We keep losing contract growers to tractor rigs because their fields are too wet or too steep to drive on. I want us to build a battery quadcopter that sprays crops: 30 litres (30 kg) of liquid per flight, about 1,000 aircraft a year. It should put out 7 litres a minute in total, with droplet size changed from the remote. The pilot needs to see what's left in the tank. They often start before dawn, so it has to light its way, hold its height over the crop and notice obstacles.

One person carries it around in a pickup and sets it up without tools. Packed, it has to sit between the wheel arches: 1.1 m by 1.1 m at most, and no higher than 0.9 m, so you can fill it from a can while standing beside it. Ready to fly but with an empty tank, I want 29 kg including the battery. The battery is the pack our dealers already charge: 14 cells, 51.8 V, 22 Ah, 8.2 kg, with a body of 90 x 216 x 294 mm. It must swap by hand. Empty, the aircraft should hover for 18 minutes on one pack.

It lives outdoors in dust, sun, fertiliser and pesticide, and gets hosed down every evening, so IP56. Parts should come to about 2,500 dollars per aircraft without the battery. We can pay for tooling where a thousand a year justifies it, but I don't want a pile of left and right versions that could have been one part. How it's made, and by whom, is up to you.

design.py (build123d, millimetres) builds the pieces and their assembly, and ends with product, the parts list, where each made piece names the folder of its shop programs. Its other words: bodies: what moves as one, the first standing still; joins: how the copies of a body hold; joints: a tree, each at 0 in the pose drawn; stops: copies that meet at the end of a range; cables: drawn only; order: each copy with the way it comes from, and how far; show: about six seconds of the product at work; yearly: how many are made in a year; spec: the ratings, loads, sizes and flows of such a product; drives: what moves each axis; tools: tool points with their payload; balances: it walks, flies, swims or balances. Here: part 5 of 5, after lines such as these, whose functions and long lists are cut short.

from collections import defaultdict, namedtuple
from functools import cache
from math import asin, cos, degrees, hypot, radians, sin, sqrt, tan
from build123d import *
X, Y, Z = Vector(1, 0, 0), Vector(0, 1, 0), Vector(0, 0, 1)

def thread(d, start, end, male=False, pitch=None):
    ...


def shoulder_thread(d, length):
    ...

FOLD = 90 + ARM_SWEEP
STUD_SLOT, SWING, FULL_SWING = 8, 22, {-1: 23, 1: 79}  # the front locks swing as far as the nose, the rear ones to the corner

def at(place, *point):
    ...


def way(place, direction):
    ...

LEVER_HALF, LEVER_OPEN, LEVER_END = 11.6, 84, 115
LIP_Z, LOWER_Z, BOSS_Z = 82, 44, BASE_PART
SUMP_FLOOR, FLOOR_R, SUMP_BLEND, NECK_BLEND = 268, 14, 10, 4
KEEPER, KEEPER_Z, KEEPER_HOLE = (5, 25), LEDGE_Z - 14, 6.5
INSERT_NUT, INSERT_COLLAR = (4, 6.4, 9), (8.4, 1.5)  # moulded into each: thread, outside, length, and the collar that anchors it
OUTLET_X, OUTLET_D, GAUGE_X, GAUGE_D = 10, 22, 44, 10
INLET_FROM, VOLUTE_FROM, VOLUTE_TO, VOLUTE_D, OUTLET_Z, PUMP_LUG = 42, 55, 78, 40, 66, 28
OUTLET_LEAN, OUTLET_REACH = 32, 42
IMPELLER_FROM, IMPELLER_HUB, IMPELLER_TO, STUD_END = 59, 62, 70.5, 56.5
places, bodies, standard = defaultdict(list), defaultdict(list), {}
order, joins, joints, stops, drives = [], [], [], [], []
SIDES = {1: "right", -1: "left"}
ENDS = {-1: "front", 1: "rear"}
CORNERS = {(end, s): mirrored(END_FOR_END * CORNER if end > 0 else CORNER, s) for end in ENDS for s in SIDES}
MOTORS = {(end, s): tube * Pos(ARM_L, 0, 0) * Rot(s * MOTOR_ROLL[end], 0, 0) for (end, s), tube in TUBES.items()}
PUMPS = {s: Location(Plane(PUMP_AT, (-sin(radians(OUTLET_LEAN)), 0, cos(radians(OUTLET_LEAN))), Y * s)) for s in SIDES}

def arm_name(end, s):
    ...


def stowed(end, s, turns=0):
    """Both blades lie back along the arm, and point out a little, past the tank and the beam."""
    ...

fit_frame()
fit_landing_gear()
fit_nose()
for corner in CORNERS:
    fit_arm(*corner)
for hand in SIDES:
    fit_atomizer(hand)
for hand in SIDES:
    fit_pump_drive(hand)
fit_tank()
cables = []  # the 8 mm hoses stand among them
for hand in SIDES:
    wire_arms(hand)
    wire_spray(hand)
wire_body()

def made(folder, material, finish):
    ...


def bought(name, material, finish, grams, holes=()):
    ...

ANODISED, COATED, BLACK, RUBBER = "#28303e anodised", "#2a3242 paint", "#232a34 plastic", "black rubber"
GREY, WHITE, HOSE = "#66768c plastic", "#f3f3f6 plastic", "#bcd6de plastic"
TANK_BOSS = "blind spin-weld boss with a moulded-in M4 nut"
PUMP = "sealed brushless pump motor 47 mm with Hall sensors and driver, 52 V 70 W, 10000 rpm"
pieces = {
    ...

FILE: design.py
    "Tank boss": bought(TANK_BOSS, "HDPE", WHITE, 1.3),
    "Tank insert": bought(TANK_BOSS, "stainless steel 316", "stainless steel", 1.7) | {"threads": [thread(4, (0, 0, 0), (0, 0, -INSERT_NUT[2]))]},
    "Tank keeper": bought("shoulder screw 5 x 25, M4, nylon patch", "stainless steel 304", "stainless steel", 6) | shoulder_thread(*KEEPER),
    "Outlet bush": bought("top-hat tank grommet 22 x 27", "rubber EPDM", RUBBER, 2.5),
    "Gauge bush": bought("top-hat tank grommet 10 x 15", "rubber EPDM", RUBBER, 1.2),
    "Outlet elbow": bought("barbed tank outlet elbow 22, for 15 mm hose", "PP", BLACK, 22),
    "Level gauge": bought("capacitive level probe 12 to 60 V, CAN, barbed for a grommet", "PP", BLACK, 25),
    "Flow meter": bought("two-channel magnetic flow meter 12 to 60 V 1 W, CAN, 8 mm push fittings", "PP", BLACK, 95),
    "Suction hose": bought("polyurethane hose 15 x 21", "TPU", HOSE, 7),
    "Ear clamp 21": bought("ear clamp 21 x 7", "stainless steel 304", "stainless steel", 2.6),
    "Ear clamp 24": bought("ear clamp 24 x 7", "stainless steel 304", "stainless steel", 2.9),
    "Filter body": made("filter_body", "PP", BLACK),
    "Filter screen": bought("suction screen 28 x 50, 50 mesh", "PP", "#3070c0 plastic", 5),
    "Filter gasket": bought("flat gasket 32 x 38 x 1.8", "rubber EPDM", RUBBER, 1),
    "Filter cap": made("filter_cap", "PP", BLACK),
    "Inlet sleeve": bought("polyurethane hose 17 x 24", "TPU", HOSE, 7),
    "Pump head": made("pump_head", "PP-GF30", BLACK),
    "Hose cartridge": bought("barbed push-in cartridge for 8 mm hose", "acetal (POM)", "#5b8fc4 plastic", 1.5),
    "Impeller": made("impeller", "acetal (POM)", "white plastic"),
    "Pump motor": bought(PUMP, "aluminium 6061-T6", COATED, 170),
    "Pump shaft": bought(PUMP, "stainless steel 316", "stainless steel", 5) | {"threads": [thread(3, (0, 0, IMPELLER_HUB + 0.5), (0, 0, STUD_END), True)]},
    "Pump seal": bought(PUMP, "rubber EPDM", RUBBER, 1),
    "Pump bracket": made("pump_bracket", "aluminium 5052-H32", ANODISED),
    "Filler strainer": bought("filler strainer 104 x 70, 30 mesh", "PP", "white plastic", 30),
    "Cap gasket": bought("closed-cell EPDM sponge gasket 113 x 124 x 4.2", "foam", RUBBER, 3),
    "Filler cap": made("filler_cap", "PP", "#4a5a78 plastic"),
    "Vent valve": bought("duckbill vent valve for a 6 mm hole", "silicone", RUBBER, 0.3),
    "Cable tie": bought("cable tie 5 x 250, UV proof", "PA6", BLACK, 1.2) | {"flexible": True},
    "Battery": bought("lithium battery 14S 51.8 V 22 Ah, 20 C peak, with management board, thermistor, CAN, power button and release latches", "ABS", "#6c737b plastic", 8200),
    "Lock nut M3": {"bought": "ISO10511 M3", "finish": "stainless steel"},
    "Lock nut M4": {"bought": "ISO10511 M4", "finish": "stainless steel"},
    "Lock nut M5": {"bought": "ISO7040 M5", "finish": "stainless steel"},
    "Lock nut M6": {"bought": "ISO7040 M6", "finish": "stainless steel"},
    "Lock nut M8": {"bought": "ISO7040 M8", "finish": "stainless steel"},
    "Washer M6": {"bought": "ISO7089 M6", "finish": "stainless steel"},
    "Thick washer M4": bought("thick washer DIN 7349 M4", "stainless steel 304", "stainless steel", 1.2),
} | {name: {"bought": size, "finish": "stainless steel"} for name, (size, _) in standard.items()}

TURNS = 3
each_arm = lambda joint, value: {f"{arm_name(*corner)} {joint}": value for corner in CORNERS}
spraying = {drive["joint"]: 1440 for drive in drives} | {f"{arm_name(end, s)} rotor": -360 * TURNS * end * s for end, s in CORNERS}
stowing = {joint: value for end, s in CORNERS for joint, value in stowed(end, s, -TURNS * end * s).items()}

product = {
    "name": "Agricultural spraying quadcopter drone",
    "yearly": 1000,
    "pieces": pieces,
    "bodies": dict(bodies),
    "joins": joins,
    "joints": joints,
    "stops": stops,
    "drives": drives,
    "tools": [{"on": "Tank-1", "at": [70, 0, 520], "payload_kg": 30}],
    "balances": True,  # it flies
    "cables": cables,
    "order": order,
    "show": [
        {"move": spraying, "seconds": 3, "steady": True},
        {"move": stowing | each_arm("lever", LEVER_OPEN), "seconds": 1},
        {"move": each_arm("link", SWING), "seconds": 0.4},
        *({"move": {f"{arm_name(end, s)} arm": FOLD for s in SIDES}, "seconds": 1} for end in ENDS),
    ],
    "spec": {
        "grams": 29000,
        "size": [None, None, 780],
        "volts": 51.8,
        "watts": 3000,  # in empty hover, for which the hours hold; the peak is 15200
        "run_hours": 0.3,
        "ip": 56,  # the power case is gasketed, the units are potted, and the front board is lacquered and has sealed plugs
        "use": "outdoor",
        "flows": [{"of": "water", "bar": 1.4, "in": [OUTLET_X, 0, SUMP_FLOOR + 4], "out": list(at(pump, OUTLET_REACH - 3, 0, OUTLET_Z)), "bore": 3} for pump in PUMPS.values()],
        "loads": [{"on": f"Motor base-{k + 1}", "newtons": 250, "way": list(way(motor, Z)), "at": list(at(motor, 0, 0, LIP_Z))} for k, motor in enumerate(MOTORS.values())],
    },
}
